**Product**
An injection moulding machine with its own take-out robot, sold as one cell.

**Who needs it and why**
- Moulding shops that make housings and trays in short series. They want one supplier for machine, robot and guards.
- Each cell is built to order; we expect 60 a year.

**What it must do**
- Clamp with 7,000 kN.
- Take moulds up to 1,000 x 850 mm, 600 to 850 mm thick, and open by 700 mm with the thickest.
- Inject 950 cm³ at 1,100 bar, held continuously.
- Robot payload: 40 kg with gripper.
- The robot reaches the mould's axis, draws parts off over 600 mm, and sets them down with their centre 300 mm beyond the rear guard, on the customer's conveyor.
- Mould opening, take-out, injection and closing, without cooling time: 10 s at most.
- First gripper: for a 1 kg tray, 400 x 500 mm, with two levels 57 mm apart.

**Where it stands**
- Indoors, three shifts, 5 to 40 °C.
- Floor plot 10.3 x 3.0 m; no pit. The robot may overhang the rear edge above head height, and lower over the conveyor.
- Hall height 5.3 m, with everything raised.
- Cell mass up to 32 t with a mould.
- Supply: 400 V three-phase, air at 6 bar. Cooling water comes from the plant.

**Must fit**
- Mould faces to EUROMAP 2: M20 on a 140 mm grid, centring bore 250 mm.
- Machine safety to ISO 20430. People can step right into the mould area.

**Cost**
- Making cost below USD 600,000 a cell.
- No tooling above USD 20,000 for any one piece.

**Our shop and suppliers**
We weld, machine, assemble and test. We buy sheet metal, plastics work (formed, moulded, printed), castings in iron, steel and light alloy, forgings, heat treatment, coating, hydraulics, drives and control gear.

---

## What the brief loads

7,000 kN over four tie bars is 1,750 kN a bar, in every cycle. At 1,100 bar a 70 mm worm (3,848 mm²) pushes back with 423 kN. The robot carries 40 kg over a guard, so its weight hangs far from its support.

## Two choices that set the layout

| Question | Option | At the brief's limits | Verdict |
|---|---|---|---|
| Clamp | Toggle with three platens | A third platen adds about 4 t to 29 t | Over 32 t |
| | Two platens, bars locked and pulled | 29 t estimated | Chosen |
| Take-out | Six-axis arm beside the machine | Needs about 0.8 m of floor; 0.36 m is left | No room |
| | Linear robot on the fixed platen | Uses no floor itself; its set-down spot needs a fence, as the arm's would | Chosen |

Hall height allows a single-stage ram. Fully raised, its cap stands 4.76 m above the floor, so a telescope isn't needed.

## Pulling 1,750 kN through each bar

Each bar ends in a piston behind the fixed platen. The 290.4 mm bore less the 149.9 mm bar leaves 48,590 mm²; 360 bar gives 1,749 kN. Oil on the other side at 25 bar breaks the mould open with 660 kN.

Behind the moving platen, split nuts close into grooves of the bar. Twenty-four grooves at 24 mm pitch let six teeth engage for moulds from 510 to 940 mm. At the 126 mm groove root the bar sees 1,750,000 / 12,470 = 140 MPa. The nuts cover 77% of the circumference, so their flanks also carry about 140 MPa. Both are 42CrMo4, and the grooves end in full rounds.

The platens are 400 mm deep. Solid, the two would weigh about 14 t and put the cell over 32 t. We core them instead, with 115 mm left behind the mould face and ribs toward the bars. Cast steel is stiffer than ductile iron (about 200 against 170 GPa). Fatigue at the bars' notched roots and the platens' bending must still be worked out.

Two ball screws with turning nuts move the platen at 0.8 m/s. Cylinders for the same 60 kN peak would need 180 L/min at 160 bar, a 48 kW pump. With screws, a 15 kW hydraulic unit serves pads, locks, ejector and nozzle.

## Pushing the worm

Four 100 x 20 ball screws draw a crosshead forward. At 500 kN each takes 125 kN and needs 125,000 x 0.02 / (2π x 0.9) = 442 N·m; its gearmotor gives 450. One screw for the whole force would stand in the way of the worm's drive. That is a 72 kW torque motor on the same axis, behind the crosshead. The worm's 280 mm stroke displaces 1,077 cm³.

## Hanging a robot off the platen

The beam runs across the machine, the arm along it, and the ram drops into the mould. The ram can hang 1,035 mm beside the beam, so torsion governs. Ram side and arm give about 1.5 kN·m. The closed 200 x 150 mm box twists 0.8 mrad over the 1.3 m from pedestal to carriage, 0.8 mm at the ram. An open channel of the same plates would twist more than fifty times as far.

| Axis | Moving mass | Needed in the planned cycle | Peak available |
|---|---|---|---|
| Traverse | 201 kg | 201 x 3.2 m/s² = 640 N | 1,600 N |
| Demoulding | 116 kg | 116 x 8.7 = 1,010 N | 1,600 N |
| Lift | 81 kg | 81 x (9.8 + 6.8) = 1,340 N | 2,300 N |
| Wrist | 40 kg at the cups | 40 x (9.8 + 6.8) x 0.228 m = 151 N·m | 120 N·m (52 rated) |

The masses are estimates. All three linear axes use module 2 racks with 5:1 servo gearmotors. Holding the loaded ram takes 795 N of the 930 N rating; its brake holds 15 x 5 / 0.032 = 2,340 N, nearly three times that. The lift motor lies beside the ram and drives it through a 60-tooth idler.

The gripper has two long and two short cup stems, 112 and 55 mm. Their difference is the tray's 57 mm step.

## Materials and processes at 60 a year

| Pieces | Material | Process and what it asks |
|---|---|---|
| Platens | Cast steel | Sand casting; draft, core holes, 5 mm of stock on mould face and back |
| Clamp bed, base frame | S235 plate | Flame-cut, welded, stress-relieved; rail seats milled afterwards |
| Tie bars, pistons, half nuts | 42CrMo4 | Turned or milled, ground; bar grooves and nuts hardened |
| Beam, arm, ram | S355; beam channel and trays S235 | Laser-cut, folded or sawn, welded; rail and rack seats machined last |
| Carriages, wrist housings | 6061-T6 | Milled and turned |
| Robot hoods | ABS, 3 mm | Vacuum-formed, openings routed; 3° draft, 1.1° on one skirt |
| Hood trims | PA12 | Printed |
| Guards, gates, cabinets | S235, 2 and 3 mm | Laser-cut and folded |
| Barrel shroud | Stainless 304 | Laser-cut and folded |

The tooling limit rules out injection moulds for the large hoods and favours plate over castings for the beds.

Rails, racks, ball screws, gearmotors, bearings, seals, barrel with worm, hydraulic unit and control gear are bought.

## Keeping people out, and noticing them inside

Guards reach 2,222 mm, the gates 2,145 mm. Since a person can stand inside, pressure mats cover both guard floors and the well under the mould. The tail floor and the open bed behind the moving platen still need mats or a barrier. A catch holds an opened gate until the mats are free and the reset button beside it is pressed. Two coded switches watch each gate.

## Cables and hoses

Energy chains follow the three linear robot axes and the moving platen. The last one lies in a tray inside the bed. Three conduits roll on the injection deck with the nozzle's stroke. Each drive motor has its own cable. The main switch is 400 A; its ten fused ways add up to 369 A.

## Assembly and service

The clamp bed comes first, then rails, platens, locks and pads; next the injection unit with its base, moulds, cabinets and guards. The robot goes on last, from pedestal to hoods. Its gearheads slide 2 mm in slots to set the backlash. Hoods come off with a few M5 screws, and the purge guard's door slides back over the barrel.

## Check against the brief

| Target | Verdict |
|---|---|
| 7,000 kN | Just missed: 4 x 1,749 = 6,996 kN, with no margin for seal friction; the pads and their pump need 370 bar, which gives 7,190 kN and loads bars and screws 3% more; to be measured |
| 950 cm³ at 1,100 bar | Met: 1,077 cm³, 1,300 bar rated |
| Mould 1,000 x 850, 600 to 850 thick | Met: 1,120 x 950 between bars, 510 to 940 thick |
| 700 mm opening | Met: 820 mm with an 850 mm mould |
| EUROMAP 2 faces | Met: 72 M20 holes and the 250 mm bore |
| 40 kg payload | Missed at the long cups: the wrist's rating carries 23 kg there, and 40 kg only to 130 mm from its pivot; in the planned lift, 40 kg at the cups exceeds even its peak; wrist reducer and motor must grow to 100 N·m rated and 170 N·m peak, since their wider barrel may set the cups 20 mm further out; this adds weight to the lift |
| Reach the mould's axis | Met: at its lowest working point the wrist pivot is 5 mm below the axis |
| 600 mm demoulding | Missed in the mould: the axis has 660 mm between working points, but the wrist meets the first mould's fixed half after about 520 mm; arm, rails and rack must reach at least 110 mm further over the clamp (80 missing, 20 for the larger wrist, 10 to stay clear), and more for a thicker fixed half; this loads the beam more. An 850 mm mould opens 820 mm, but stroke and wrist take 600 + 325 = 925: the platen must travel 105 mm further, plus the wrist's growth |
| Set down 300 mm beyond the guard | Missed as planned: the cycle grips the part 80 mm off its centre, which gives 260 mm, and the 182 mm sprue hits the tool flange. The pick-up point must move 160 mm toward the operator, past the sprue, which gives up to 420 mm; the sprue's 7 mm of room at the wrist motor must be checked with the larger wrist |
| 10 s | Planned at 8.3 s for a 385 cm³ shot; 950 cm³ adds about 1 s, and building up clamping pressure isn't included: whether the 15 kW unit does it in the 0.7 s left must be worked out. To be tested, also because the lift motor runs close to its thermal rating at full load |
| First gripper | Both levels reached; grip to be tested |
| Plot 10.3 x 3.0 m, height 5.3 m | Met without the fence: 9.3 x 2.64 m with the nozzle drawn back, 4.76 m with the ram raised; the fence behind the rear guard goes beyond the plot |
| 32 t | Estimated at 29 t; to be weighed. A solid steel mould of 1,000 x 850 x 850 mm has 5.7 t, nearly 4 t more than the modelled one: platens or bed may have to lose 1 t |
| ISO 20430 | Guards, catches and all mats but those behind the moving platen provided; to be tested. The ram also comes down outside the rear guard, where nothing keeps people away: a fence must enclose that spot, its gate tied to the stop circuit and reset from outside. It needs floor beyond the plot; can the buyer give it? |
| Three shifts, 5 to 40 °C | To be tested, the life of the injection ball screws first: if their 200 kN is the dynamic rating, (200/106)³ gives 6.7 million turns, 480,000 full shots, and they must grow. In a 40 °C hall the cabinet reaches 54 °C; it needs a cooling unit or drives rated for that |
| 400 V, 6 bar air, plant water | Power and air met; the water lines are still to be designed |
| USD 600,000 and tooling limit | Not costed; quotes must settle it before release; formed hoods, sand castings and plate beds serve it |

Still open, not accepted:

- The wrist pivot stops 1.72 m above the floor, so the customer's conveyor must be a raised one, about 1.5 m high. Can the buyer provide it, or must the ram grow?
- The traverse blocks stand only 164 x 170 mm apart; lasting full load at full reach shortens their life, which must be worked out; the carriage may have to grow.
Nor do we accept this: the robot's buffers are sized for set-up speed, 250 mm/s, and the platen's end stops have no buffer. A runaway axis could tear off its stop, so both need shock absorbers sized for full speed, which may cost stroke.

The model below still lacks all these changes. It can't be released before every one of them is in it.

design.py (build123d, millimetres) builds the pieces and their assembly, and ends with product, the parts list, where each made piece names the folder of its shop programs. Its other words: bodies: what moves as one, the first standing still; joins: how the copies of a body hold; joints: a tree, each at 0 in the pose drawn; stops: copies that meet at the end of a range; couples: gears, screws, belts and cables; cables: drawn only; order: each copy with the way it comes from, and how far; show: about six seconds of the product at work; slings: cloth or cord fast to two bodies; in_place: wound, tied or threaded where it sits; carries: the load of its use; yearly: how many are made in a year; spec: the ratings, loads, sizes and flows of such a product; drives: what moves each axis; tools: tool points with their payload; unit: two parts of one bought reducer or screw. Part 1 of 10:

FILE: design.py
"""Top-entry Cartesian take-out robot (40 kg) on a two-platen injection moulding machine (7,000 kN)."""
import math
from functools import cache

from build123d import *


# A pair of numbers is a span, from and to. The machine is measured from the floor under the middle of the fixed
# mould face; pedestal, beam and arm from the middle of the beam's top; X carriage and ram from the ram's middle at
# that height; the wrist from its pivot.
BEAM_X, BEAM_Z = 210, 3095
RAM_X, RAM_Y = -555, 50
PIVOT_Y, PIVOT_Z = 25, -275
Z_RANGE, X_RANGE, Y_RANGE, C_RANGE = (-300, 1580), (-270, 430), (-1100, 100), (0, 90)
PAYLOAD = 40

# Screws: pitch and clearance hole (ISO 261, ISO 273), head diameter and key (ISO 4762), head (ISO 7380)
PITCH = {3: 0.5, 4: 0.7, 5: 0.8, 6: 1, 8: 1.25, 10: 1.5, 12: 1.75, 16: 2, 20: 2.5, 24: 3}
CLEARANCE = {3: 3.4, 4: 4.5, 4.2: 4.8, 5: 5.5, 6: 6.6, 8: 9, 10: 11, 12: 13.5, 16: 17.5, 20: 22, 24: 26}
CAP_HEAD = {3: (5.5, 2.5), 4: (7, 3), 5: (8.5, 4), 6: (10, 5), 8: (13, 6), 10: (16, 8), 12: (18, 10), 16: (24, 14), 20: (30, 17), 24: (36, 19)}
BUTTON_HEAD = {3: (5.7, 1.65), 4: (7.6, 2.2), 4.2: (8, 3.1), 5: (9.5, 2.75), 6: (10.5, 3.3), 8: (14, 4.4)}
CLINCH = {5: (6.4, 8.7, 2), 6: (8.7, 11, 4)}  # self-clinching nuts: shank, body, height
SHEET, THIN = 3, 2  # folded steel; the inside bend radius is one thickness
DOWEL_GRIP, DOWEL_PLAY, LEAD_IN = 0.02, 0.02, 0.35
SEAT_STOCK, SKIM = 1, 0.5  # taken off the seats of rails and racks after welding
WELD_STOCK = 5  # machining stock on the seats of the machine's heavy weldments
LINER_T, LINER_LIP, LINER_PLAY = 1, 4, 0.25  # edge trim in the cable ports

# Profile rails (ISO 12090): rail width, height, screw, head sink; block top, underside, width, length, hole pitches along and across, thread depth
GUIDES = {25: (23, 22, 6, 9, 40, 5.5, 48, 84, (35, 35), 8), 30: (28, 26, 8, 12, 45, 6, 60, 97, (40, 40), 10), 65: (63, 53, 16, 22, 90, 15, 126, 200, (70, 76), 20)}

MODULE, PRESSURE_ANGLE, BACKLASH = 2, 20, 0.12
PINION_TEETH, IDLER_TEETH = 32, 60
PINION_R, IDLER_R = MODULE * PINION_TEETH / 2, MODULE * IDLER_TEETH / 2
RACK_SIDE, RACK_PITCH_LINE, RACK_HOLE, RACK_HOLE_PITCH = 24, 22, 8, 40 * math.pi
Z_RACK_TEETH, X_RACK_TEETH, Y_RACK_TEETH = 320, 130, 200
PINION_FACE, PINION_HUB, PINION_HUB_D, PINION_BORE = (-62, -38), (-38, -24), 40, 21.98
KEY_W, KEY_SPAN, KEY_SEAT, KEYWAY_TOP = 6, (-57, -29), 7.5, 13.8  # DIN 6885 6 x 6
SET_SCREW_Z, SET_SCREW_L = -32, 6

# Servo gearmotors with brakes, from the gearbox's mounting face
GEAR_RATIO, GEARBOX_D, GEARBOX_L, GEARBOX_PILOT, GEARBOX_PCD, GEARBOX_SHAFT = 5, 90, 85, 70, 110, 22
GEARBOX_OVER_RACK, GEARBOX_FLANGE_T = 63, 10
MESH_SHIFT = 2  # flange and pilot slide so far in their slots, to set the backlash
MOTOR_SIDE, MOTOR_CORNER, MOTOR_L, MOTOR_CAP, MOTOR_CAP_D, Y_MOTOR_L = 100, 30, 165, 50, 76, 190

# Pedestal
PLATEN_TOP = 2450
PEDESTAL_BASE_T, PEDESTAL_TOP_T, PEDESTAL_WALL = 30, 20, 10
PEDESTAL_HALF, PEDESTAL_Z = 80, (PLATEN_TOP - BEAM_Z + PEDESTAL_BASE_T, -190)
PEDESTAL_LOW_Y, PEDESTAL_HIGH_Y = (-465, -95), (-495, 25)
PEDESTAL_BASE_X, PEDESTAL_BASE_Y, PEDESTAL_TOP_Y = (-145, 145), (-520, -40), (-570, 100)
SUPPLY_Y, SUPPLY_Z, SUPPLY_HOLE = -230, -520, 50
CONNECTOR_HOLES, CONNECTOR_CUT = (103, 32), (82, 35)  # heavy-duty bulkhead housing, size 16 B

# Traverse beam
BEAM_HALF, BEAM_H, BEAM_Y, BEAM_WALL, BEAM_TOP_Z = 100, 150, (-662, 1760), 6, (-19, 1)
BEAM_LAND = (50, 68)  # the shoulders that rails and rack are set against
BEAM_SEATS = ((-BEAM_HALF, -BEAM_LAND[1]), (-BEAM_LAND[0], BEAM_LAND[0]), (BEAM_LAND[1], BEAM_HALF))
BEAM_FOOT_HALF, BEAM_FOOT_Z = 84, (-170, -150)
Z_RAIL_X, Z_RAIL_Y, Z_RAIL_L, Z_RAIL_PITCH = 82, 460, 2240, 80
Z_BLOCK_Y, Z_RACK_END = (-270, -100), 1390
Z_PINION_X, Z_PINION_Y = -BEAM_LAND[0] + RACK_PITCH_LINE + PINION_R, -255
STOP_W, STOP_T, STOP_H, STOP_X, STOP_SCREW_PITCH = 56, 20, 38, 12, 32
BUFFER_L = 20
Z_TRAY_X, Z_TRAY_Y, Z_TRAY_Z, Z_TRAY_LIP, Z_TRAY_LEG = (BEAM_HALF, 238), (-520, 1500), -141, -95, -60

# Z carriage and arm
Z_CARRIAGE_HALF, Z_CARRIAGE_Y, Z_CARRIAGE_Z = 114, (-322, -48), (45, GEARBOX_OVER_RACK)
ARM_X, ARM_Y, ARM_Z = (-1127, 100), (-170, -90), (88, 305)
ARM_PLATE, ARM_TOP_T, ARM_WEB, ARM_TIP = 12, 12, 4, 10
ARM_BACK_Y, ARM_TOP_Z = ((face + SEAT_STOCK - plate, face + SEAT_STOCK) for face, plate in ((ARM_Y[1], ARM_PLATE), (ARM_Z[1], ARM_TOP_T)))
RACK_SHOULDER = 3
ARM_FOOT_X, ARM_FOOT_Y = (-105, 104), (-200, -55)
ARM_WINDOWS = [(-1070, -930), (-890, -740), (-700, -550), (-510, -400)]
WINDOW_Z, WINDOW_KNEE, WINDOW_SLOPE = (138, 260), -740, 0.33
X_RAIL_X, X_RAIL_L, X_RAIL_Z, RAIL_25_PITCH = -633, 960, (110, 275), 60
ARM_SEATS = ((ARM_Z[0], X_RAIL_Z[0] + GUIDES[25][0] / 2), (X_RAIL_Z[1] - GUIDES[25][0] / 2, ARM_TOP_Z[0]))
ARM_CLAMP_HOLES = [(x, ARM_BACK_Y[1], 190) for x in (-910, -530, -60)]  # they hold the arm on the mill
X_RACK_END = -270
X_TRAY_X, X_TRAY_Y, X_TRAY_LIP = (-1107, -126), (-240, ARM_Y[0]), 125

# X carriage
PLATE_Y = (-50, -30)
PLATE_OUTLINE = [(-72, 43, 6), (-34, 43, 12), (-34, -8, 6), (34, -8, 6), (34, 43, 12), (160, 43, 6), (160, 335, 12), (218, 350, 12),
                 (260, 387, 12), (260, 480, 12), (225, 540, 12), (45, 540, 6), (45, 440, 12), (-72, 440, 6)]
PLATE_X, PLATE_BOTTOM = (PLATE_OUTLINE[0][0], PLATE_OUTLINE[5][0]), PLATE_OUTLINE[0][1]
PLATE_WINDOW_X, PLATE_WINDOW_Z = (-25, 133), (150, 243)
X_BLOCK_X, Y_BLOCK_Z = (-30, 115), (40, 370)
SHELF_X, SHELF_Y, SHELF_Z = (-72, 62), (-242, PLATE_Y[0]), (350, ARM_Z[1] + GEARBOX_OVER_RACK)
X_PINION_X, X_PINION_Y = -5, ARM_Y[1] - RACK_PITCH_LINE - PINION_R
LUG_X, LUG_Z, LUG_TIP, LUG_FOOT, LUG_BOLTS = (-58, -33), (255, 285), 65, (13, 114), 90  # it stops the ram both ways

# Circlip DIN 471 20 x 1.2
EXTERNAL_CIRCLIP_T = 1.2  # ring thickness
EXTERNAL_CIRCLIP_LUG = 4  # height of the lugs, across the ring
EXTERNAL_CIRCLIP_B = 2.6  # ring's width opposite the gap
EXTERNAL_CIRCLIP_HOLE = 2  # plier holes
EXTERNAL_CIRCLIP_WIDE = 4  # width of a lug, along the ring
EXTERNAL_CIRCLIP_GROOVE = 19  # groove diameter
EXTERNAL_CIRCLIP_GAP = 3.6  # gap between the lugs, fitted

# Ram
RAM_W, RAM_D, RAM_WALL, RAM_Z = 60, 80, 6, (-125, 1555)
RAM_TUBE_Y = (RAM_Y - RAM_D / 2 - SKIM, RAM_Y + RAM_D / 2 - SKIM)
RAM_FRONT, RAM_BACK, RAM_SIDE = RAM_TUBE_Y[0] + SKIM, RAM_TUBE_Y[1], RAM_W / 2 - SKIM
Y_RAIL_Z, Y_RAIL_L = 705, 1620
LEDGE_X, LEDGE_Y, LEDGE_Z = (RAM_W / 2, 48), (36, 48 - SKIM), (291, RAM_Z[1])
Y_RACK_END, Y_GEAR_Z = 1552, 425
IDLER_X = RAM_SIDE + RACK_PITCH_LINE + IDLER_R
Y_PINION_X = IDLER_X + IDLER_R + PINION_R
IDLER_W, IDLER_BORE, IDLER_BEARING = 46, 41, (20, 47, 14)  # bearing 6204
AXLE_COLLAR_D, AXLE_COLLAR_L, AXLE_SPIGOT_D, AXLE_SPIGOT_L, AXLE_END = 28, 19, 28, 16, 5
AXLE_FLANGE_D, AXLE_FLANGE_T, AXLE_PCD = 66, 17, 48
RAM_FOOT_HALF, RAM_FOOT_T = 45, 10
RAM_STOP_X, RAM_STOP_Y, RAM_STOP_H, RAM_STOP_GRIP, RAM_CAP_T = (-57, -RAM_W / 2), (22, 77), 28, 18, 6
RAM_CAP_PLAY = 0.3  # a side, between the cap's spigot and the tube; the glue fills it
RAM_HEAD_Z = (LUG_Z[1] - Y_RANGE[0] + BUFFER_L, RAM_Z[1])
RAM_STOP_Z = [LUG_Z[0] - Y_RANGE[1] - BUFFER_L - below for below in (RAM_STOP_H, 0)]
RAM_PORT_Z, RAM_PORT_D = 660, 25
VALVE_BOX_X, VALVE_BOX_Z, VALVE_BOX_W, VALVE_BOX_H, VALVE_BOX_D, VALVE_BASE_D = 65, 840, 240, 490, 64, 40
CHAIN_PORT_W, CHAIN_PORT_Z, Z_PORT_Y, Z_PORT_Z, PORT_R = 84, (845, 925), (-240, -160), (115, 210), 10

# Wrist, along its axis from the body's front face
BARREL_D, BODY_L, NECK_HALF, NECK_TOP, NECK_FLANGE_T = 86, 50, 23, RAM_Z[0] - RAM_FOOT_T - PIVOT_Z, 12
NECK_WAIST, NECK_WAIST_Z, CABLE_ROOM = 16, 52, (15, (72, 124))
DIAMOND_D, DIAMOND_L, DIAMOND_LAND, DIAMOND_FLANK = 5.98, 8.5, 1, 30  # head of the pin that clocks the wrist on the ram foot
ROLLER_BEARING, CLAMP_GAP = (40, 65, 10), 0.3  # ring and swing stand off body and hub, so that their screws clamp the races
GEAR_ROOM_D, SPLINE_D, SPLINE_Y, SPLINE_PCD = 54, 70, (35.3, 42.8), 62  # strain wave set, size 20
CUP_D, CUP_BOSS_D, CUP_BOSS_Y, CUP_BORE, CUP_PCD, WRIST_RATIO = 51, 32, (14, 19), 16, 24, 160
WAVE_HUB_D, WAVE_END, WAVE_BORE = 21, 47.5, 9
WAVE_KEY_W, WAVE_KEY_Y, WAVE_KEY_SEAT, WAVE_KEYWAY_TOP, BRAKE_FLAT = 3, (37.5, 45.5), 2.7, 5.9, 2.5  # DIN 6885 3 x 3
HUB_COLLAR_D, HUB_NOSE, HUB_PCD = 46, 2, 31
RING_D, RING_BORE, RING_T, RING_PCD = 84, 57, 4, 75
CASE_D, CASE_SPIGOT, CASE_FLANGE_Y, CASE_END, CASE_PCD, CAP_PCD = 72, 48.5, 58, 90, 79, 66
STATOR_D, STATOR_Y, STATOR_BORE, WINDING_D, WINDING_OVER, ROTOR_D, ROTOR_BORE = 60, (64, 74), 43, 56.4, 4.5, 41.8, 33
SHAFT_BEARING, SHAFT_BEARING_Y, SHOULDER_D, THROAT_D = (12, 21, 5), (51, 86), 14.5, 18.5  # bearing 6801
SHIELD_END, BRAKE_D, BRAKE_L, BRAKE_PCD, BRAKE_BORE, SHAFT_END = 96, 46, 25, 40, 6, 124
CAP_END, CAP_FLOOR, CAP_BORE, CAP_GLAND_Y = 140, 4, 54, 126
LEAD_R, LEAD_ANGLES = 26, (-24, -8, 8, 24)  # three phases and the Hall sensors
SWING_Y, SWING_HALF, SWING_R, FLANGE_X, FLANGE_END = (-36, -8), 35, 26, (-58, -47), 90
SENSOR_D, SENSOR_L, SENSOR_FLOOR, SENSOR_WALL, SENSOR_SEAT_Z = 56, 50, 4, 3, (-29, 36)  # the side barrel
SENSOR_LEDGE, SENSOR_RELIEF, SENSOR_GLAND_X, SENSOR_LEAD_Z, SENSOR_LEAD_D = -5, (13, -10), 33.5, 18, 7
BOARD_W, BOARD_H, BOARD_T, BOARD_HOLES = 46, 42, 1.6, (37, 33)

# Gripper
GRIPPER_Y, GRIPPER_PLATE_T, BAR_SIDE, BAR_WALL, BAR_Z = 55, 10, 30, 3, (-180, 155)
BAR_X = (FLANGE_X[0] - GRIPPER_PLATE_T - BAR_SIDE, FLANGE_X[0] - GRIPPER_PLATE_T)
LONG_STEM_Z, LONG_STEM_L, SHORT_STEM_Z, SHORT_STEM_L, STEM_TAIL = (72, -77), 112, (-111, -162), 55, 52
SUCTION_CUP_H, CUP_PRESS = 17.5, 2.5

# Energy chains: width, height, link pitch, outer diameter of the bend
Z_CHAIN, X_CHAIN, Y_CHAIN, CHAIN_WALL = (110, 44, 62, 360), (54, 40, 46, 259), (102, 40, 56, 300), 1.5
Z_CHAIN_X, Z_CHAIN_BEND, Z_CHAIN_FIXED, Z_CHAIN_MOVING = 175, -485, 460, -270
X_CHAIN_Y, X_CHAIN_BEND, X_CHAIN_FIXED, X_CHAIN_MOVING = -209, -960, -680, -785
Y_CHAIN_X, Y_CHAIN_BEND, Y_CHAIN_FIXED, Y_CHAIN_MOVING = 119, 1095, 495, 960
Z_CHAIN_TOP = Z_TRAY_Z + SHEET + Z_CHAIN[3]
Y_CHAIN_BACK = RAM_BACK - Y_CHAIN[3] + Y_CHAIN[1]

# Hoods: outlines seen from the operator, with the width and depth of the bevel along each edge
HOOD_WALL, HOOD_R, HOOD_DRAFT, TRIM_T, GLUE_LINE, ROUTED_R, ROUTED_LEAN = 3, 10, 3, 3.2, 0.1, 8.5, 12  # the hoods are vacuum formed over raised tools
Z_HOOD = [(-131, 48), (312, 48), (312, 299), (55, 436), (-16, 387), (-131, 259)]
Z_HOOD_Y, Z_HOOD_BEVELS = (Z_CARRIAGE_Y[0] - HOOD_WALL, Z_CARRIAGE_Y[1] + HOOD_WALL), {1: (32, 34), 2: (84, 33)}
Z_HOOD_SEAM = ARM_Y[1] + 6  # where the shell meets its back
Z_NOSE = [(117, 20), (345, 20), (345, 213), (272, 213, 20), (245, 195), (238, 228, ROUTED_R), (117, 228, ROUTED_R)]
Z_ARM_GAP = [(X_TRAY_Y[0] - 3, 20), (Z_HOOD_Y[1], 20), (Z_HOOD_Y[1], ARM_Z[1] + 5), (ARM_Y[0] - 6, ARM_Z[1] + 5, ROUTED_R), (ARM_Y[0] - 6, 225), (X_TRAY_Y[0] - 3, 225, ROUTED_R)]
Z_TRIM = [(-30, 388), (279, 225), (279, 214), (320, 214), (320, 450), (20, 450)]
Z_TRIM_HOLE = (215, 316, 18)
X_HOOD = [(-84, 260), (123, 260), (297, 413), (297, 482), (250, 566), (-84, 566)]
X_HOOD_Y, X_HOOD_BEVELS, X_HOOD_TRUE_Y = (-265, 30), {1: (30, 20), 2: (30, 20), 3: (45, 30), 4: (45, 30), 5: (38, 20)}, -110
X_HOOD_TOP_GAP = ((-56, 178), (-216, 70))  # ram, chain and X motor
Y_MOTOR_WINDOW, Y_MOTOR_WINDOW_R = ((Y_PINION_X - 82, Y_PINION_X + 53), (Y_GEAR_Z - 53, Y_GEAR_Z + 53)), 40
X_TRIM = [(-90, 487), (60, 474), (170, 452), (270, 452), (270, 415), (310, 415), (310, 476), (180, 508), (60, 530), (-90, 541)]
APRON_Z = PLATE_BOTTOM - HOOD_WALL + (PLATE_Y[0] - X_HOOD_TRUE_Y) * math.tan(math.radians(HOOD_DRAFT))
APRON = [(-52, APRON_Z), (126, APRON_Z), (154, 74), (188, 350), (-84, 350), (-84, 74)]
APRON_BEVELS = {0: (36, 20), 1: (44, 18), 2: (60, 17), 4: X_HOOD_BEVELS[5], 5: (36, 20)}
APRON_EDGE_Y, APRON_END_Y, APRON_LIP_Z, APRON_TAB_X, APRON_GRIP = X_TRAY_Y[0] - 2, PLATE_Y[0] - 2, ARM_Z[0] - 6, (48, 114), 3.8
RIDGE_L, RIDGE_R, RIDGE_PROUD, APRON_RIDGES, Z_HOOD_RIDGES = 115, 10, 5, (27, (125, 230, 335)), (0, (115, 235))
STANDOFF_AF, STANDOFF_L, STANDOFF_STUD = 8, SHELF_Y[0] - X_HOOD_Y[0] - HOOD_WALL, 8
END_BOX_X, END_BOX_Y, END_BOX_Z = (BEAM_HALF, 480), (1550, 2050), (-160, 20)
END_HOOD = [(97, 20), (483, 20), (483, 157), (345, 264), (235, 182), (97, 172)]
END_HOOD_Y, END_HOOD_SKIRT = (END_BOX_Y[0] - HOOD_WALL, END_BOX_Y[1] + HOOD_WALL), 18
END_VENT_D, END_VENTS = 10.5, [(x, z) for x in range(145, 416, 18) for z in range(55, 128, 18)]
END_TRIM = [(270, 212), (452, 105), (452, 36), (490, 36), (490, 280), (330, 280)]
END_SHOULDER, END_SKIRT_TOP, END_SKIRT_DRAFT = 265, 31, 1.1
SERVO_DRIVE, WRIST_DRIVE, POWER_SUPPLY, SAFETY_RELAY = (55, 170, 210), (35, 110, 130), (50, 125, 125), (23, 110, 100)
DRIVE_X, DRIVE_Y, SUPPLY_X = (190, 255, 320), 1815, (205, 375)
SOCKET_LEVELS = (0.45, 0.625, 0.8)  # as shares of a module's height
AIR_UNIT_X, AIR_UNIT_Z, EARTH_AT = 375, -10, (135, 1790)
END_PORT_X, END_PORT_Z = (118, 228), (-135, -60)
END_POST, END_RIB_Y, END_RIB_W, END_RIB_H = 10, (1700, 1706), 50, 30
FAN_Y, FAN_Z, FAN_SIDE, FAN_T, FAN_CUT, FAN_GRILLE = 1915, -74, 120, 38, (125, 125), 148

# The moulding machine. Its water lines are left out
AXIS_Z, MOVING_FACE = 1745, -870
PLATEN_RANGE, NOZZLE_RANGE, GATE_RANGE, PAD_RANGE = (-800, 360), (0, 600), (-1300, 0), (0, 40)
LOCK_RANGE, INJECTION_RANGE, EJECTOR_RANGE, PURGE_RANGE, CATCH_RANGE = (0, 25), (-170, 110), (0, 60), (0, 280), (0, 8)
PLATEN_RESERVE, NOZZLE_RESERVE = 5, 10  # travel that is left when the mould is shut and the nozzle seated

# Clamp bed
BED_X, BED_Z, BED_TAIL, BED_KNEE, BED_PLATE = (-3030, 750), (100, 800 + SKIM), -3400, 545, 30
BED_SIDE_Y, BED_FLANGE_W, BED_FLANGE_T, BED_TOP_W, BED_TOP_Z = 765, 170, 25, 180, (BED_Z[1], 850)
BED_RIB_X, BED_RIB_T, BED_RIB_TOP, BED_CROSS_X = (-3015, -2462, -1357, -756), 20, 610, (-3015, -1600, -300)
FOOT_COUNT, FOOT_PITCH, FOOT_MIDDLE, FOOT_D, FOOT_STUD, FOOT_WINDOW = 5, 870, -1130, 170, 24, (110, 180, 35)
BED_SLOT_X, BED_SLOT_Z, TRUNK_HALF = (345, 455), (630, 670), 300
PLATEN_RAIL_Y, RAIL_65_PITCH, SHOE_X, SHOE_Z = 700, 150, (-1430, -660), (940, 1040)
SHOE_TOE, SHOE_ARCH, SHOE_BOLTS = 60, 50, (5, 55)
PLATEN_STOP, GUSSET_T, GUSSET_TOP, GUSSET_RIM = (60, 126, 130), 40, 1110, 22
CROSS_POST, CROSS_SILL, WELL_X, WELL_T = 160, 140, (BED_CROSS_X[1] - BED_PLATE / 2, 0), 6
PLATEN_CHAIN, PLATEN_CHAIN_Y, PLATEN_CHAIN_BEND, PLATEN_CHAIN_RUNS = (110, 44, 62, 744), 400, -1850, (320, 480)
PLATEN_TRAY_L, PLATEN_TRAY_W, PLATEN_TRAY_H, CHAIN_ARM_W, CHAIN_ARM_T = 2980, 130, 50, 60, 12

# Platens: cored steel castings, measured across (u) and up (v) from the mould's axis, and in depth from the mould face
PLATEN_T, PLATEN_DRAFT, PLATEN_R, SLAB_T = 400, 1.2, 60, 110
PLATEN_STOCK, CORE_PRINT = 5, 80  # machining stock and core prints of the castings
CELL_Z, CELL_RIB, CELL_WALL, CELL_R = (115, 285), 80, 85, 25  # four hollows between crossed ribs keep the sections to 150
CORE_HOLE_D, CORE_HOLE_U, CORE_HOLE_V, LUG_POCKET = 90, 170, 325, ((770, 875), 55, 205)
FIXED_HALF, FIXED_V, FIXED_BOSS_D, FIXED_CHEEK, PEDESTAL_SEAT = 825, 720, 410, 130, 530
SCOOP_U, SCOOP_D, SCOOP_R = 850, (300, 740), 80
FOOT_SOLE, FOOT_WEB, FOOT_BOLTS = (170, 75), 80, (4, 100)
ANCHOR_LUG_L, ANCHOR_LUG_TIP = 330, (885, 40)
STAY_SEAT, STAY_LEG = (822, 90), (25, 130)
MOVING_HALF, MOVING_V, MOVING_BOSS_U, MOVING_BOSS_V = 760, 680, (465, 800), (385, 720)
FLANK_FOOT, FLANK_TOP, FLANK_RISE, FLANK_T, RIB_T, RIB_LEAN, HUB_HALF = (730, 650), (400, 380), 380, 105, 80, 110, (215, 460)
MOVING_CORE_HOLES = [(a * u, b * v) for u, v in ((470, 150), (130, 520)) for a in (-1, 1) for b in (-1, 1)]
CENTRING_BORE, NOZZLE_ROOM, MOULD_GRID = 250, 400, 140  # grid and centring bore of EUROMAP 2
MOULD_GRID_ROWS, MOULD_GRID_RIM = 9, 30  # no hole is nearer than the rim to a bore
TIE_Y, TIE_Z, TIE_D, TIE_BORE, TIE_END, TIE_BUSH_L = 635, 550, 150, 160, -1510, 100
TIE_GROOVES, TIE_PITCH, TIE_GROOVE_W, TIE_ROOT_D = 24, 24, 12, 126  # for moulds 510 to 940 thick
SEAL_LEAD = (3, 6)  # lead-in for the O-rings: on the diameter, and its length
PAD_D, PAD_BORE, PAD_L, PAD_PCD, PAD_BOLTS, GLAND_L, PISTON_L = 380, 290.4, 190, 340, 20, 50, 100
PAD_TUBE_WALL = 55  # as bought; it is bored and honed
PISTON_SEAT, PISTON_PCD, GALLERY, OIL_PORT = 25, 105, 8, 16  # 360 bar gives 1,750 kN a bar
PISTON_BOSS_D, PISTON_BOSS_L = 160, 40  # it lengthens the screws, which then feel less of each clamping stroke
PISTON_TOP = GLAND_L + PISTON_L + PISTON_BOSS_L
SEAL_CORD, SEAL_ROOM, SEAL_PLAY, GROOVE_W = 7, 5.7, 0.1, 8.2  # squeezed by 19%, filled to 82%
OUTER_GROOVE_D, INNER_GROOVE_D = PAD_BORE - 2 * SEAL_ROOM, TIE_D - SEAL_PLAY + 2 * SEAL_ROOM
GLAND_GROOVE, SEAT_GROOVE, PISTON_GROOVE = ((z, z + GROOVE_W) for z in (16, GLAND_L + 7, GLAND_L + 65))
GLAND_SPIGOT, STRIP_T, STRIP_GROOVE = 10, 1.5, (GLAND_L + 40, GLAND_L + 50)
COVER_SEAL, COVER_GROOVE = (300, 4), (310, 3.1)  # bore and cord; outer diameter and depth
DOME_D, DOME_L, DOME_FLANGE, DOME_WALL, DOME_ROOF, DOME_R, DRAFT = 308, 240, 40, 30, 50, 45, 1.5
SPOT_FACE = 2  # through the cast skin, under the heads of the pad covers' and lock covers' screws
PROBE_D, PROBE_L, MAGNET_TUBE, MAGNET_FLANGE, MAGNET_PCD = 10, 170, (38, 44, 140), (66, 4), 56  # the pads' stroke transducers
SENSOR_HUB, FIXED_HUB_Z, MOVING_HUB_Z = (240, 60, 50), 1330, 2150
PAD_PIN, PAD_PIN_R, PAD_PIN_SEAT = (20, 80), 100, 25  # it keeps piston and tie bar from turning
SLIDE_RING_T, ENERGISER_CORD = 2.5, 4  # the moving seals: a PTFE-bronze ring on an O-ring
LOCK_HALF, LOCK_R, LOCK_L, LOCK_COVER_T, LOCK_BOLTS = (150, 155), 70, 150, 40, (112, 117)
LOCK_STOCK = 5  # faced off each end of lock housing and half nuts, whose lengths set the nuts' end play
LOCK_NOSE, LOCK_NOSE_R, LOCK_NOSE_L, LOCK_NOSE_DRAFT, LOCK_NOSE_EDGE = (138, 132), 110, 115, 6, 28
NUT_X, NUT_HALF, NUT_PLAY, NUT_TEETH, NUT_TOOTH, FIRST_TOOTH = (25, 100), 96, 0.2, 6, 10, 18  # split nuts, 140 MPa on the flanks
NUT_GAP = TIE_PITCH - NUT_TOOTH
NUT_BORE, NUT_ROOT_D = TIE_ROOT_D + TIE_GROOVE_W, TIE_D + NUT_GAP  # the gaps end in a full round, as the bar's grooves do
LOCK_THREAD, LOCK_BORE, LOCK_ROD_D, LOCK_PISTON = (24, 1.5), 16, 10, (17, 27)
ROD_HEAD, NUT_THROAT, NUT_UNDERCUT = (18, 5.5), (12, 5), (22.5, 6)  # width and depth: the rod's head floats by 1 in the nut's T-slot
SPINDLE_Y, SPINDLE_Z, SPINDLE_D, SPINDLE_X = 915, 545, 50, (-2330, -335)
TRAVEL_D, TRAVEL_X, TRAVEL_EYE_D, TRAVEL_EYE_FLARE = 215, (-1640, -980), 226, 35
TRAVEL_BRACKET_T, ANCHOR_T, ANCHOR_HALF, ANCHOR_WINDOW, ANCHOR_BASE = MOVING_FACE - TRAVEL_X[1], 100, 100, 62, 40
ANCHOR_WALL, JOURNAL_D, JOURNAL_PLAY, SPINDLE_THREAD, SPINDLE_NUT = 70, 36, 0.03, (35, 1.5, 28), (52, 22)
SPINDLE_KEY, SPINDLE_KEY_SEAT, SPINDLE_KEYWAY_TOP = (56, 10, 8), 13, 21.3  # DIN 6885 10 x 8: 77 MPa at the nut's peak of 191 N m
EJECTOR_BORE, EJECTOR_ROD_D, EJECTOR_TAIL_D, EJECTOR_L, EJECTOR_PISTON, EJECTOR_STROKE = 110, 60, 40, 1080, (400, 450), 250
EJECTOR_FLANGE, EJECTOR_BARREL_D, EJECTOR_CAP, EJECTOR_CAP_Z, EJECTOR_NOSE_D = (190, 240, 40), 170, 205, (735, 810), 80
EJECTOR_YOKE, EJECTOR_YOKE_Z, EJECTOR_COLUMNS, EJECTOR_COLUMN_D, EJECTOR_STAYS, EJECTOR_PIPE_D = (130, 390), ((375, 415), (500, 550)), (85, 185), 60, (45, 345), 24
EJECTOR_PLATE, EJECTOR_PIN_D, EJECTOR_PINS, PUSH_ROD_D, EJECTOR_STUD = (360, 460, 40), 12, (300, 200), 65, (24, 35)
MOULD_T, MOULD_HALF, MOULD_PLATE, CAVITY, PART_WALL, SPRUE_D = (350, 160), 340, 46, (400, 500, 30), 3, 9
PART_STEP, PART_STEP_Z, PART_R, LOCATING_L, NOZZLE_SEAT = LONG_STEM_L - SHORT_STEM_L, -100, 40, 10, 5
MOULD_SEAMS, NUT_HOUSING = (110, 180, 260), (130, 165)

# Guards, gates and columns
GUARD_X, GUARD_W, GUARD_Y, GUARD_D, GUARD_Z = (-2970, -1960), 1010, 1300, 100, (680, 2222)
OUTRIGGER, OUTRIGGER_WALL, GUARD_FEET, TRACK_PROP_X, COLUMN_FEET = 60, 6, 415, -600, (150, 520)
TRACK_X, TRACK_Y, TRACK_W, TRACK_Z, GATE_RAIL_PITCH = (-3470, -40), 1162, 60, (680, 715), 240
GATE_X, GATE_Y, GATE_D, GATE_Z, GATE_BLOCK_INSET = (-1465, -25), 1195, 60, (755, 2145), 100
GATE_WINDOWS, GATE_WINDOW_Z, PANE_T, PANE_LAP = ((-1400, -1018), (-955, -139)), (864, 2078), 5, 24
STUD_OUT, STUD_COLLAR, PANE_FRAME_W, SIGHT_LAP = 31.5, 14, 42, 15
HANDLE_X, HANDLE_Z, HANDLE_D, HANDLE_WALL, HANDLE_OUT, HANDLE_R = -100, (1000, 1270), 28, 2, 75, 56
HANDLE_PLATE_X, HANDLE_PLATE_Z, HANDLE_SCREW_X, HANDLE_SCREW_Z = (-130, -45), (900, 1930), -62, (930, 1330, 1650, 1900)
COLUMN_X, COLUMN_Y, COLUMN_D, COLUMN_Z, RECESS_X, RECESS_Z, RECESS_D = (-2 * SHEET, 678), 1220, 130, (755, 2148), 330, (915, 1940), 107
GATE_PLAY, GUIDE_X, GUIDE_LEG, STAY_X, STAY_SIDE, GUARD_TIE_T, GATE_SWITCH_Z = 2, (-3020, 90), 30, 50, 40, 25, (2050, 1980)
RETURN_Y, RETURN_SCREW_Z, TAIL_FLOOR_Z = (793, 1130), (1400, 1750, 2100), 200
CONSOLE_X, CONSOLE_Z, CONSOLE_D, SCREEN_X, SCREEN_Z = (5, 325), (910, 1710), 40, (50, 309), (1052, 1489)
STOP_BUTTON_Z, DIAL_AT, BEACON_X = 1547, (285, 983), 140
STATUS_LAMP_D, STATUS_LAMP_H, STATUS_LAMP_Z, STATUS_LAMP_HOLE = 90, 10, 1802, 22.5
BUTTON_X, BUTTON_THREAD, BUTTON_HOLE, COLUMN_GUSSET = 120, (22, 1, 30), 22.3, (320, 120)
MAT_T, FLOOR_MAT, WELL_MAT = 12, (3400, 346), (1550, 1200)  # mats, reset buttons and catches for whole-body access (ISO 20430)
CATCH_X, CATCH_BODY, CATCH_BOLT, CATCH_BITE, CATCH_BEVEL = -1495, (30, 54), 12, 6, 30
CATCH_ARMATURE, CATCH_SLOT, CATCH_SLOTS, CATCH_PITCH = (24, 39), (20, 18), 7, 200

# Base of the injection side, tanks and cabinets
SLEEPER_X, SLEEPER_Y, SLEEPER_W, SLEEPER_Z, SLEEPER_FEET = (1440, 2475, 3450, 4940), (-850, 1320), 120, (60, 100), (-700, -485, 485, 1250)
LINK_Y, LINK_W = 520, 100
FRAME_X, FRAME_HALF, FRAME_Z, FRAME_DECK, FRAME_WINDOW = (1380, 5000), 500, (100, 930 + WELD_STOCK), 40, (560, 600)
TANK_X, TANK_HALF, TANK_Z, TANK_WALL, STEP_X, STEP_HALF, STEP_H = (750, 1360), 600, (100, 985), 5, (961, 1320), 580, 245
REAR_TANK = ((1400, 5000), (540, 1300), (100, 965))
REAR_CABINET = ((1700, 3700), (640, 1040), (965, 1935))
TOP_BOX = ((3070, 3680), (640, 1040), (1935, 2230))
CABINET_X, CABINET_Y, CABINET_Z, TOWER_X, TOWER_Z = (1362, 5020), (-880, -530), (100, 990), (3990, 5020), (990, 2172)
CABINET_SEAM = 3200  # the back is folded in two lengths and welded
DOOR_PITCH, DOOR_GAP, DOOR_D, DOOR_MIDDLE, DOOR_Z, TOWER_DOOR_Z = 500, 10, 20, 3250, (110, 985), (995, 2165)
GRILLE, GRILLE_CUT, GRILLE_Z, TOWER_GRILLE_Z = 250, (223, 223), (303, 782), (1236, 1920)
COWL, COWL_CUT, COWL_Z, TOWER_COWL_Z = (290, 180, 60), (240, 120), (570, 806), (1700, 1938)
BLANK, BLANK_Z, TOWER_BLANK_Z = (290, 200), 340, (1220, 1460)
SWITCH_AT, SWITCH_CUT, SOCKETS_AT, SOCKET_CUT, ROOF_FAN_X = (4798, 616), (60, 60), ((1570, 876), (4701, 921), (4803, 923)), (40, 40), 4600
END_SOCKET_Y, END_SOCKET_Z = -780, 180
HINGE_D, HINGE_L, HINGE_PIN, HINGE_AT = 12, 40, 6, (-1.2, 6.5)
TREAD_X, TREAD_T = (1400, 3985), 5
SMALL_BLANK, SMALL_BLANK_Z, DOOR_CAP_Z, DOOR_CAP_CUT = (120, 80), 735, 800, (24, 24)
POWER_FLANGE, POWER_CUT, VALVE_BLOCK_X, VALVE_BLOCK_HALF, HOSE_PORT_Z = (300, 900, 12), (200, 200), (-140, -50), 400, (1010, 1145)
STEP_LUG, LID_D, LID_T, LID_BORE, LID_AT = (300, 20, 25), 350, 8, 280, (4400, 920)
PIPE_D, PIPE_WALL, PIPE_LEG, PIPE_R, PIPE_Z = 60.3, 2.9, 300, 180, 250  # between tank and reservoir
COOLER_AT, COOLER_BASE, COOLER_CORE, COOLER_FAN_T, COOLER_PIPE, COOLER_INLET = (4730, 920), (200, 520), (70, 440, 440), 90, (34, 600), (-60, -200, 40)
CABINET_FAN_T, TOWER_CUT = 90, (800, 240)
SERVICE_COVER, ROOF_CUT, INLET_Z = (980, 940), (400, 250), 1160
CONTROLLER, MACHINE_DRIVE, INJECTION_SERVO, MAINS_UNIT = (90, 400, 250), (120, 400, 250), (300, 400, 250), (240, 400, 250)
CONTROLLER_X, MACHINE_DRIVE_X, INJECTION_SERVO_X, HEATER_CONTROLLER_X = 1620, (1760, 1900, 2040), 4350, 2700
HEATER_CONTROLLER, TRUNK_Z, SIGNAL_Z, SIGNAL_ROW, ROBOT_GLAND_X, COOLER_GLAND_X = (300, 400, 250), 330, 295, (8, 28, 1844), 2085, 4720
SIGNAL_GLAND, POWER_GLAND, HEAVY_GLAND, GLAND_OUT = (16.2, 10), (25.2, 17), (50.2, 32), 26  # hole and bore of each, and their height
CONDUIT_GLAND, CONDUIT_GLAND_X, CONDUIT_GLAND_Z = (63.2, 52), 4590, 500  # for the four cables of the injection motors

# Injection unit
SLED_RAIL_X, SLED_RAIL_Y, SLED_RAIL_L, SLED_BLOCK_X = 3215, 350, 3450, (1620, 2875, 4180)
HEATER_CONDUIT, METERING_CONDUIT, INJECTION_CONDUIT = (50, 150, -60), (50, 150, -120), (63, 210, -180)  # diameter, radius of the loop, y of its moving run
HEAVY_CABLE_D, INJECTION_CABLE_D, CONDUIT_FOOT_X, CONDUIT_ENTRY_Y, CONDUIT_TURN_X = 30, 20, 4800, -40, 4000
DECK_PORT, DECK_PORT_X, DECK_PORT_Y = (230, 130, 30), (2325, 4625), 210
SLED_X, SLED_HALF, SLED_Z, UPRIGHT_T, UPRIGHT_FOOT = (2930, 4650), 420, (1060, 1100 - SKIM), 100, 332
SLED_BEAM, SLED_STEP_X, CHEEK_T, CHEEK_Z, CHEEK_END, CHEEK_LEDGE = (110, 105), 3330, 35, (1190, 1330), 4470, (45, 25)
CHEEK_WINDOWS, CHEEK_WINDOW_Z = ((3020, 3090), (3180, 3260), (3360, 3430), (3690, 3840)), (1235, 1300)
WEB_T, WEB_X, WEB_NOTCH = 30, (3640, 4440), 128  # the uprights behind the first carry only guide bushes and covers
COVER_X, COVER_HALF, COVER_Z, COVER_BEVEL, COVER_SCREW_X = (2900, 3540), 500, (1338, 2120), 90, 240
TAIL_X, TAIL_HALF, TAIL_Z = (3540, 4540), 470, (1425, 2110)
SIGHT_W, SIGHT_Z = 460, (1657, 1797)
BARREL_OD, SCREW_D, HEATER_D, HEATERS, HEATER_PITCH, BARREL_FLANGE, BARREL_PCD = 170, 70, 186, 8, 300, (320, 80), 250
HEAD_BAND, NOZZLE_BAND, WIRE_DUCT, HARNESS_X = (2585, 2630), (2695, 2890), (24, 104), 1680  # along the barrel; the duct's width and reach
TUBE_D, TUBE_WALL, TUBE_X, TUBE_Y, TUBE_Z, OILER_X = 190, 5, (2301, 2930), 280, 218, 2685
COLLAR_D, COLLAR_WALL, COLLAR_L = 215, 12, 80
BEARER_Y, BEARER_T, BEARER_X, BEARER_Z, LEG_TOP, LEG_FOOT = 150, 40, (1100, 2930), (1450, 1540), (1400, 1520), (1560, 1680)
BEARER_STEP, BEARER_BAR_Z, HANGER_W, HANGER_FOOT, HANGER_Z, HANGER_T, EYE_X = 1890, (1478, 1523), 40, (165, 50), 1273, 10, 1290
SHROUD_X, SHROUD_HALF, SHROUD_Z, SHROUD_BEVEL, SHROUD_HEM, SHROUD_TRAY_T = (980, 2700), 200, (1550, 1905), 75, 1600, 10
SHROUD_SEAM = (1800, 1824)
SHROUD_SLOTS, SHROUD_SLITS, LID_SLOTS = (18, 92, 58, 14, 1665), (12, 138, 8, 44, 1770), (9, 50, 10, 120, 1330)  # count, pitch, two sizes, place

SADDLE_X, SADDLE_T, SADDLE_Z = (1165, 1455, 1740, 1870, 2088), 30, (1590, 1622, 1650)
NOSE_SHROUD_D, NOSE_SHROUD_X, NOSE_SHROUD_GAP, SHROUD_FRONT_T, SHROUD_FOOT = 219, 330, 6.5, 5, 80  # it stays in the purge guard over the whole stroke
HEATER_BOX = (790, 256, 270)
PURGE_X, PURGE_HALF, PURGE_Z, PURGE_PLATE, PURGE_RAIL_D, PURGE_RAIL_Y, PURGE_RAIL_Z = (410, 975), 300, (1465, 2062), 10, 20, 258, 1492
PURGE_END_X, PURGE_GAP, SLIDER, SLIDER_REACH, SLIDER_BORE = (938, 943), 1, (30, 40, 45), 27, 20.5
KNOB_X, KNOB_Z, KNOB_D, KNOB_THREAD, LEG_SCREW_AT = 845, 1520, 60, 6, (1470, 1425)
NOZZLE_Y, NOZZLE_ROD_D, NOZZLE_BARREL_D, NOZZLE_MOUTH = 365, 45, 100, 2050
RAM_BORE, METERING_MOTOR = 130, (500, 410)
WORM_THREAD = (48, 3, 60)  # left-hand, so that metering tightens it
BARREL_SEAT, BARREL_SPIGOT, FEED_TOP = 330, 20, 2110
THROAT_Z, THROAT_TUBE_D, COLD_END = 310, 80, 385  # it opens on the worm's channel over the whole stroke; the heaters begin ahead of it
THROAT_SEAT, THROAT_BORE, THROAT_FLANGE, THROAT_BOLTS = 90, 60, (120, 100, 12), (46, 38)
YOKE_X, YOKE_T, YOKE_ARM = 1530, 40, (100, 135)  # its two screws set the nozzle on the sprue

# Injection drive, measured back from the front upright's face. Four ball screws turn in the crosshead and draw it to their nuts in the spindle tubes
CROSSHEAD_Z, CROSSHEAD_RIM, GUIDE_BAR_Y, GUIDE_BAR_D, GUIDE_BUSH = (295, 405), 122, 290, 80, (80.08, 90, 50)
BALL_SCREW_D, BALL_SCREW_LEAD, BALL_SCREW_TIP = 100, 20, -440
BALL_NUT_D, BALL_NUT_Z, BALL_NUT_FLANGE, BALL_NUT_PCD = 140, (-280, 40), (178, 25), 160
THRUST_BEARING, THRUST_FLANGE, THRUST_PCD, THRUST_RACE_D = (90, 180, 110), (240, 25), 212, 130
THRUST_COLLAR, THRUST_THREAD, THRUST_NUT = (125, 25), (85, 2, 34), (120, 30)
DRIVE_SPLINE, DRIVE_SPLINE_L = (8, 52, 60, 10), 70  # ISO 14: splines, root and tip diameter, width
INJECTION_MOTOR_D, INJECTION_MOTOR_L, INJECTION_GEAR_L, MOTOR_FLANGE_T, HOLLOW_SHAFT_D, HOLLOW_SHAFT_L = 186, 770, 250, 20, 90, 120
RAM_SHANK_D, RAM_TAIL, THREAD_RELIEF = SCREW_D - 1, (80, 450), 6


X, Y, Z = Vector(1, 0, 0), Vector(0, 1, 0), Vector(0, 0, 1)
CUT, KEEP = Mode.SUBTRACT, Mode.INTERSECT
UP = (Align.CENTER, Align.CENTER, Align.MIN)
FLOOR = Location()
BEAM = Pos(BEAM_X, 0, BEAM_Z)
HEAD = Pos(RAM_X, 0, BEAM_Z)
WRIST = HEAD * Pos(0, PIVOT_Y, PIVOT_Z)


def both(half, middle=0):
    return middle - half, middle + half


def mid(span):
    return (span[0] + span[1]) / 2


def size(span):
    return span[1] - span[0]


def grown(span, by):
    return span[0] - by, span[1] + by


def row(count, pitch, middle=0):
    return [middle + (i - (count - 1) / 2) * pitch for i in range(count)]


def circle(count, diameter, start=0):
    return [(diameter / 2 * math.cos(a), diameter / 2 * math.sin(a)) for a in (math.radians(start + 360 * i / count) for i in range(count))]


def facing(at, way, x=None):
    """A place whose z points along way."""
    return Location(Plane(at, x_dir=x or (Y if abs(Vector(way).X) > 0.9 else X), z_dir=way))


def block(xs, ys, zs, mode=Mode.ADD):
    with Locations((mid(xs), mid(ys), mid(zs))):
        Box(abs(size(xs)), abs(size(ys)), abs(size(zs)), mode=mode)


def rods(points, way, diameter, length, mode=Mode.ADD):
    with Locations(*[facing(p, way) for p in points]):
        Cylinder(diameter / 2, length, align=UP, mode=mode)


def bore_in(place, diameter, depth):
    """A fitting bore with its lead-in, down from a place."""
    with BuildPart(mode=Mode.PRIVATE) as room:
        turned("Z", [(0, 0), (diameter + 2 * LEAD_IN, 0), (diameter, -LEAD_IN), (diameter, -depth), (0, -depth)])
    add(place * room.part, mode=CUT)


def oblong(us, vs, radius=0):
    return [(u, v, radius) for u, v in ((us[0], vs[0]), (us[1], vs[0]), (us[1], vs[1]), (us[0], vs[1]))]


def octagon(side, corner):
    a, b = side / 2, side / 2 - corner
    return [(a, -b), (a, b), (b, a), (-b, a), (-a, b), (-a, -b), (-b, -a), (b, -a)]


def outline(points):
    """A sketch through corners (u, v) or (u, v, radius)."""
    with BuildSketch() as sketch:
        Polygon(*[p[:2] for p in points], align=None)
        for radius in sorted({p[2] for p in points if len(p) > 2 and p[2]}):
            fillet([v for v in sketch.vertices() if any(p[2:] == (radius,) and math.dist(p[:2], (v.X, v.Y)) < 1e-6 for p in points)], radius)
    return sketch.sketch


def prism(axis, points, span, mode=Mode.ADD, taper=0):
    """An outline in the other two axes, extruded over a span of this one."""
    plane = {"X": Plane.YZ.offset(min(span)), "Y": Plane.XZ.offset(-max(span)), "Z": Plane.XY.offset(min(span))}[axis]
    extrude(plane * outline(points), amount=abs(size(span)), dir=plane.z_dir, taper=taper, mode=mode)


def turned(axis, points, mode=Mode.ADD):
    """A profile of (diameter, place along the axis) points, revolved."""
    way, across = {"X": (X, Y), "Y": (Y, Z), "Z": (Z, X)}[axis]
    revolve(Plane((0, 0, 0), x_dir=across, z_dir=across.cross(way)) * outline([(p[0] / 2, *p[1:]) for p in points]), Axis((0, 0, 0), way), mode=mode)


def sleeve(axis, bore, diameter, span, mode=Mode.ADD):
    turned(axis, [(bore, span[0]), (diameter, span[0]), (diameter, span[1]), (bore, span[1])], mode)


def folded(axis, points, thickness, span):
    """Sheet that lies to the left of a line through the points, bent at each corner."""
    ways = [(Vector(*b) - Vector(*a)).normalized() for a, b in zip(points, points[1:])]
    right, left = [], []
    for point, before, after in zip(points, [ways[0], *ways], [*ways, ways[-1]]):
        other = Vector(*point) + Z.cross(before + after) * (thickness / (1 + before.dot(after)))
        turn = before.cross(after).Z
        radii = (0, 0) if abs(turn) < 1e-9 else (2 * thickness, thickness) if turn > 0 else (thickness, 2 * thickness)
        right.append((*point, radii[0]))
        left.append((other.X, other.Y, radii[1]))
    prism(axis, right + left[::-1], span)


def tray(width, height, depth, thickness):
    """A panel on z = 0 with its four edges folded up and its corners relieved."""
    for axis, across, along in (("Y", width, height), ("X", height, width)):
        folded(axis, [(-across / 2, depth), (-across / 2, 0), (across / 2, 0), (across / 2, depth)], thickness, both(along / 2 - 2 * thickness - 1))


class Screws:
    """A set of like screws. Their heads bear at the points, toward way; grip is the length that they pass through freely."""

    def __init__(self, d, length, grip, way, points, frames=(FLOOR,), kind="ISO4762"):
        self.d, self.length, self.grip, self.kind = d, length, grip, kind
        self.places = [frame * facing(p, way) for frame in frames for p in points]
        self.name = f"{kind} {d}x{length}" if kind == "TAPPING" else f"{kind} M{d}x{length}"

    def cut(self, frame, diameter, start, end):
        with Locations(*[frame.inverse() * place * Pos(0, 0, -end) for place in self.places]):
            Cylinder(diameter / 2, end - start, align=UP, mode=CUT)

    def clear(self, frame, sink=0):
        self.cut(frame, CLEARANCE[self.d], 0, self.grip)
        if sink:
            self.cut(frame, CAP_HEAD[self.d][0] + 1 + (self.d > 6), -sink, 0)

    def tap(self, frame, depth=None):
        self.cut(frame, self.d, self.grip, self.grip + depth if depth else self.length + math.ceil(3.5 * PITCH[self.d] + 0.3 * self.d))

    def clinch(self, frame):
        self.cut(frame, CLINCH[self.d][0], self.grip, self.grip + SHEET)

    def nuts(self):
        """Where their clinch nuts stand, on the far face of the sheet."""
        return [place * Pos(0, 0, -self.grip - SHEET) * Rot(180, 0, 0) for place in self.places]

    def threads(self, frame, depth, count=None):
        ends = [[list((frame.inverse() * place * Pos(0, 0, -z)).position) for z in (self.grip, self.grip + depth)] for place in self.places[:count]]
        return [thread(False, self.d, a, b) for a, b in ends]


def thread(male, d, start, end, pitch=None):
    return {"male": male, "d": d, "pitch": pitch or PITCH[d], "from": [round(v, 3) for v in start], "to": [round(v, 3) for v in end]}


def dowel_holes(places, frame, diameter, span):
    with Locations(*[frame.inverse() * place * Pos(0, 0, span[0]) for place in places]):
        Cylinder(diameter / 2, size(span), align=UP, mode=CUT)


# ---------------------------------------------------------------- standard parts

@cache
def make_screw(kind, d, length):
    with BuildPart() as fastener:
        lead = min(0.6, 0.12 * d)
        if kind == "ISO4762":
            head, key = CAP_HEAD[d]
            top, crown = d, [(head, 0), (head, 0.9 * d), (0.9 * head, d)]
        else:
            head, top = BUTTON_HEAD[d]
            key, crown = 0.6 * d, [(head, 0), (head, 0.15 * top), (0.85 * head, 0.5 * top), (0.55 * head, top)]
        turned("Z", [(0, -length), (d - 2 * lead, -length), (d, lead - length), (d, 0), *crown, (0, top)])
        prism("Z", circle(6, key / math.cos(math.pi / 6)), (0.45 * top, top), CUT)
    return fastener.part


def screw(group):
    return make_screw(group.kind, group.d, group.length)


def screw_heads(points, way, d):
    """The heads of a bought unit's own screws."""
    head, key = CAP_HEAD[d]
    rods(points, way, head, d)
    rods([Vector(point) + way * d for point in points], -way, key, d / 2, CUT)


@cache
def make_set_screw():
    with BuildPart() as fastener:
        turned("Z", [(0, -SET_SCREW_L), (3.8, -SET_SCREW_L), (5, 0.6 - SET_SCREW_L), (5, 0), (0, 0)])
        prism("Z", circle(6, 2.9), (-2.3, 0), CUT)
    return fastener.part


@cache
def make_clinch_nut(d):
    shank, body, height = CLINCH[d]
    with BuildPart() as nut:
        turned("Z", [(d, -0.9), (shank, -0.9), (shank, 0), (body, 0), (body, height), (d, height)])
    return nut.part


def make_liner(width, height, radius, depth):
    """Edge trim in a cable port: its lip lies on the face, on z = 0."""
    with BuildPart() as liner:
        for grow, span, mode in ((-LINER_PLAY, (-depth, 0), Mode.ADD), (LINER_LIP, (0, LINER_T), Mode.ADD), (-LINER_PLAY - LINER_T, (-depth, LINER_T), CUT)):
            if width == height == 2 * radius:
                rods([(0, 0, span[0])], Z, width + 2 * grow, size(span), mode)
            else:
                prism("Z", oblong(both(width / 2 + grow), both(height / 2 + grow), radius + grow), span, mode)
    return liner.part


@cache
def make_dowel(d, length):
    with BuildPart() as dowel:
        Cylinder(d / 2, length, align=UP)
        chamfer(dowel.edges().filter_by(GeomType.CIRCLE), 0.6)
    return dowel.part


def make_diamond_pin(d, length):
    """A dowel whose upper half bears along x only."""
    with BuildPart() as pin:
        add(make_dowel(d, length))
        for side in (-1, 1):
            prism("Z", [(x * d, side * y * d) for x, y in ((-0.6, 0.1), (0, 0.35), (0.6, 0.1), (0.6, 0.6), (-0.6, 0.6))], (length / 2, length), CUT)
    return pin.part


def make_wrist_diamond_pin(d, length):
    """A dowel whose head bears on two narrow lands, along y only."""
    shank, lead, slope = length - DIAMOND_L, 0.6, math.tan(math.radians(DIAMOND_FLANK))
    waist = (DIAMOND_LAND + slope * math.sqrt(DIAMOND_D ** 2 - DIAMOND_LAND ** 2)) / 2
    tip = waist / slope
    with BuildPart() as pin:
        turned("Z", [(0, 0), (d - 2 * lead, 0), (d, lead), (d, shank), (DIAMOND_D, shank), (DIAMOND_D, length - lead), (DIAMOND_D - 2 * lead, length), (0, length)])
        for side in (-1, 1):
            prism("Z", [(0, -tip), (side * d, -tip), (side * d, tip), (0, tip), (side * waist, 0)], (shank, length), CUT)
    return pin.part


@cache
def make_ring(bore, diameter, width):
    with BuildPart() as ring:
        sleeve("Z", bore, diameter, (0, width))
    return ring.part


@cache
def make_gland(d):
    bore, corners, dome, shoulder, mouth = {12: (7, 17.3, 16.7, 16, 12), 16: (10, 21.9, 21.2, 19, 15.2)}[d]
    with BuildPart() as gland:
        turned("Z", [(bore, -8), (d, -8), (d, 0), (mouth, 0), (mouth, 5.5), (dome, 5.5), (dome, shoulder), (mouth, shoulder + 6), (bore, shoulder + 6)])
        prism("Z", circle(6, corners), (0, 3.5))
        rods([(0, 0, 0)], Z, bore, 4, CUT)
    return gland.part


@cache
def make_buffer(diameter, stud, stud_length):
    with BuildPart() as buffer:
        turned("Z", [(0, -stud_length), (stud, -stud_length), (stud, 0), (diameter, 0), (diameter, BUFFER_L, 4), (0, BUFFER_L)])
    return buffer.part


@cache
def make_tube_plug(side, wall, radius):
    with BuildPart() as plug:
        prism("Z", oblong(both(side / 2), both(side / 2), radius + wall), (0, 3))
        prism("Z", oblong(both(side / 2 - wall + 0.02), both(side / 2 - wall + 0.02), radius + 1), (-8, 0))
        prism("Z", oblong(both(side / 2 - wall - 2), both(side / 2 - wall - 2), 2), (-8, 0), CUT)
    return plug.part
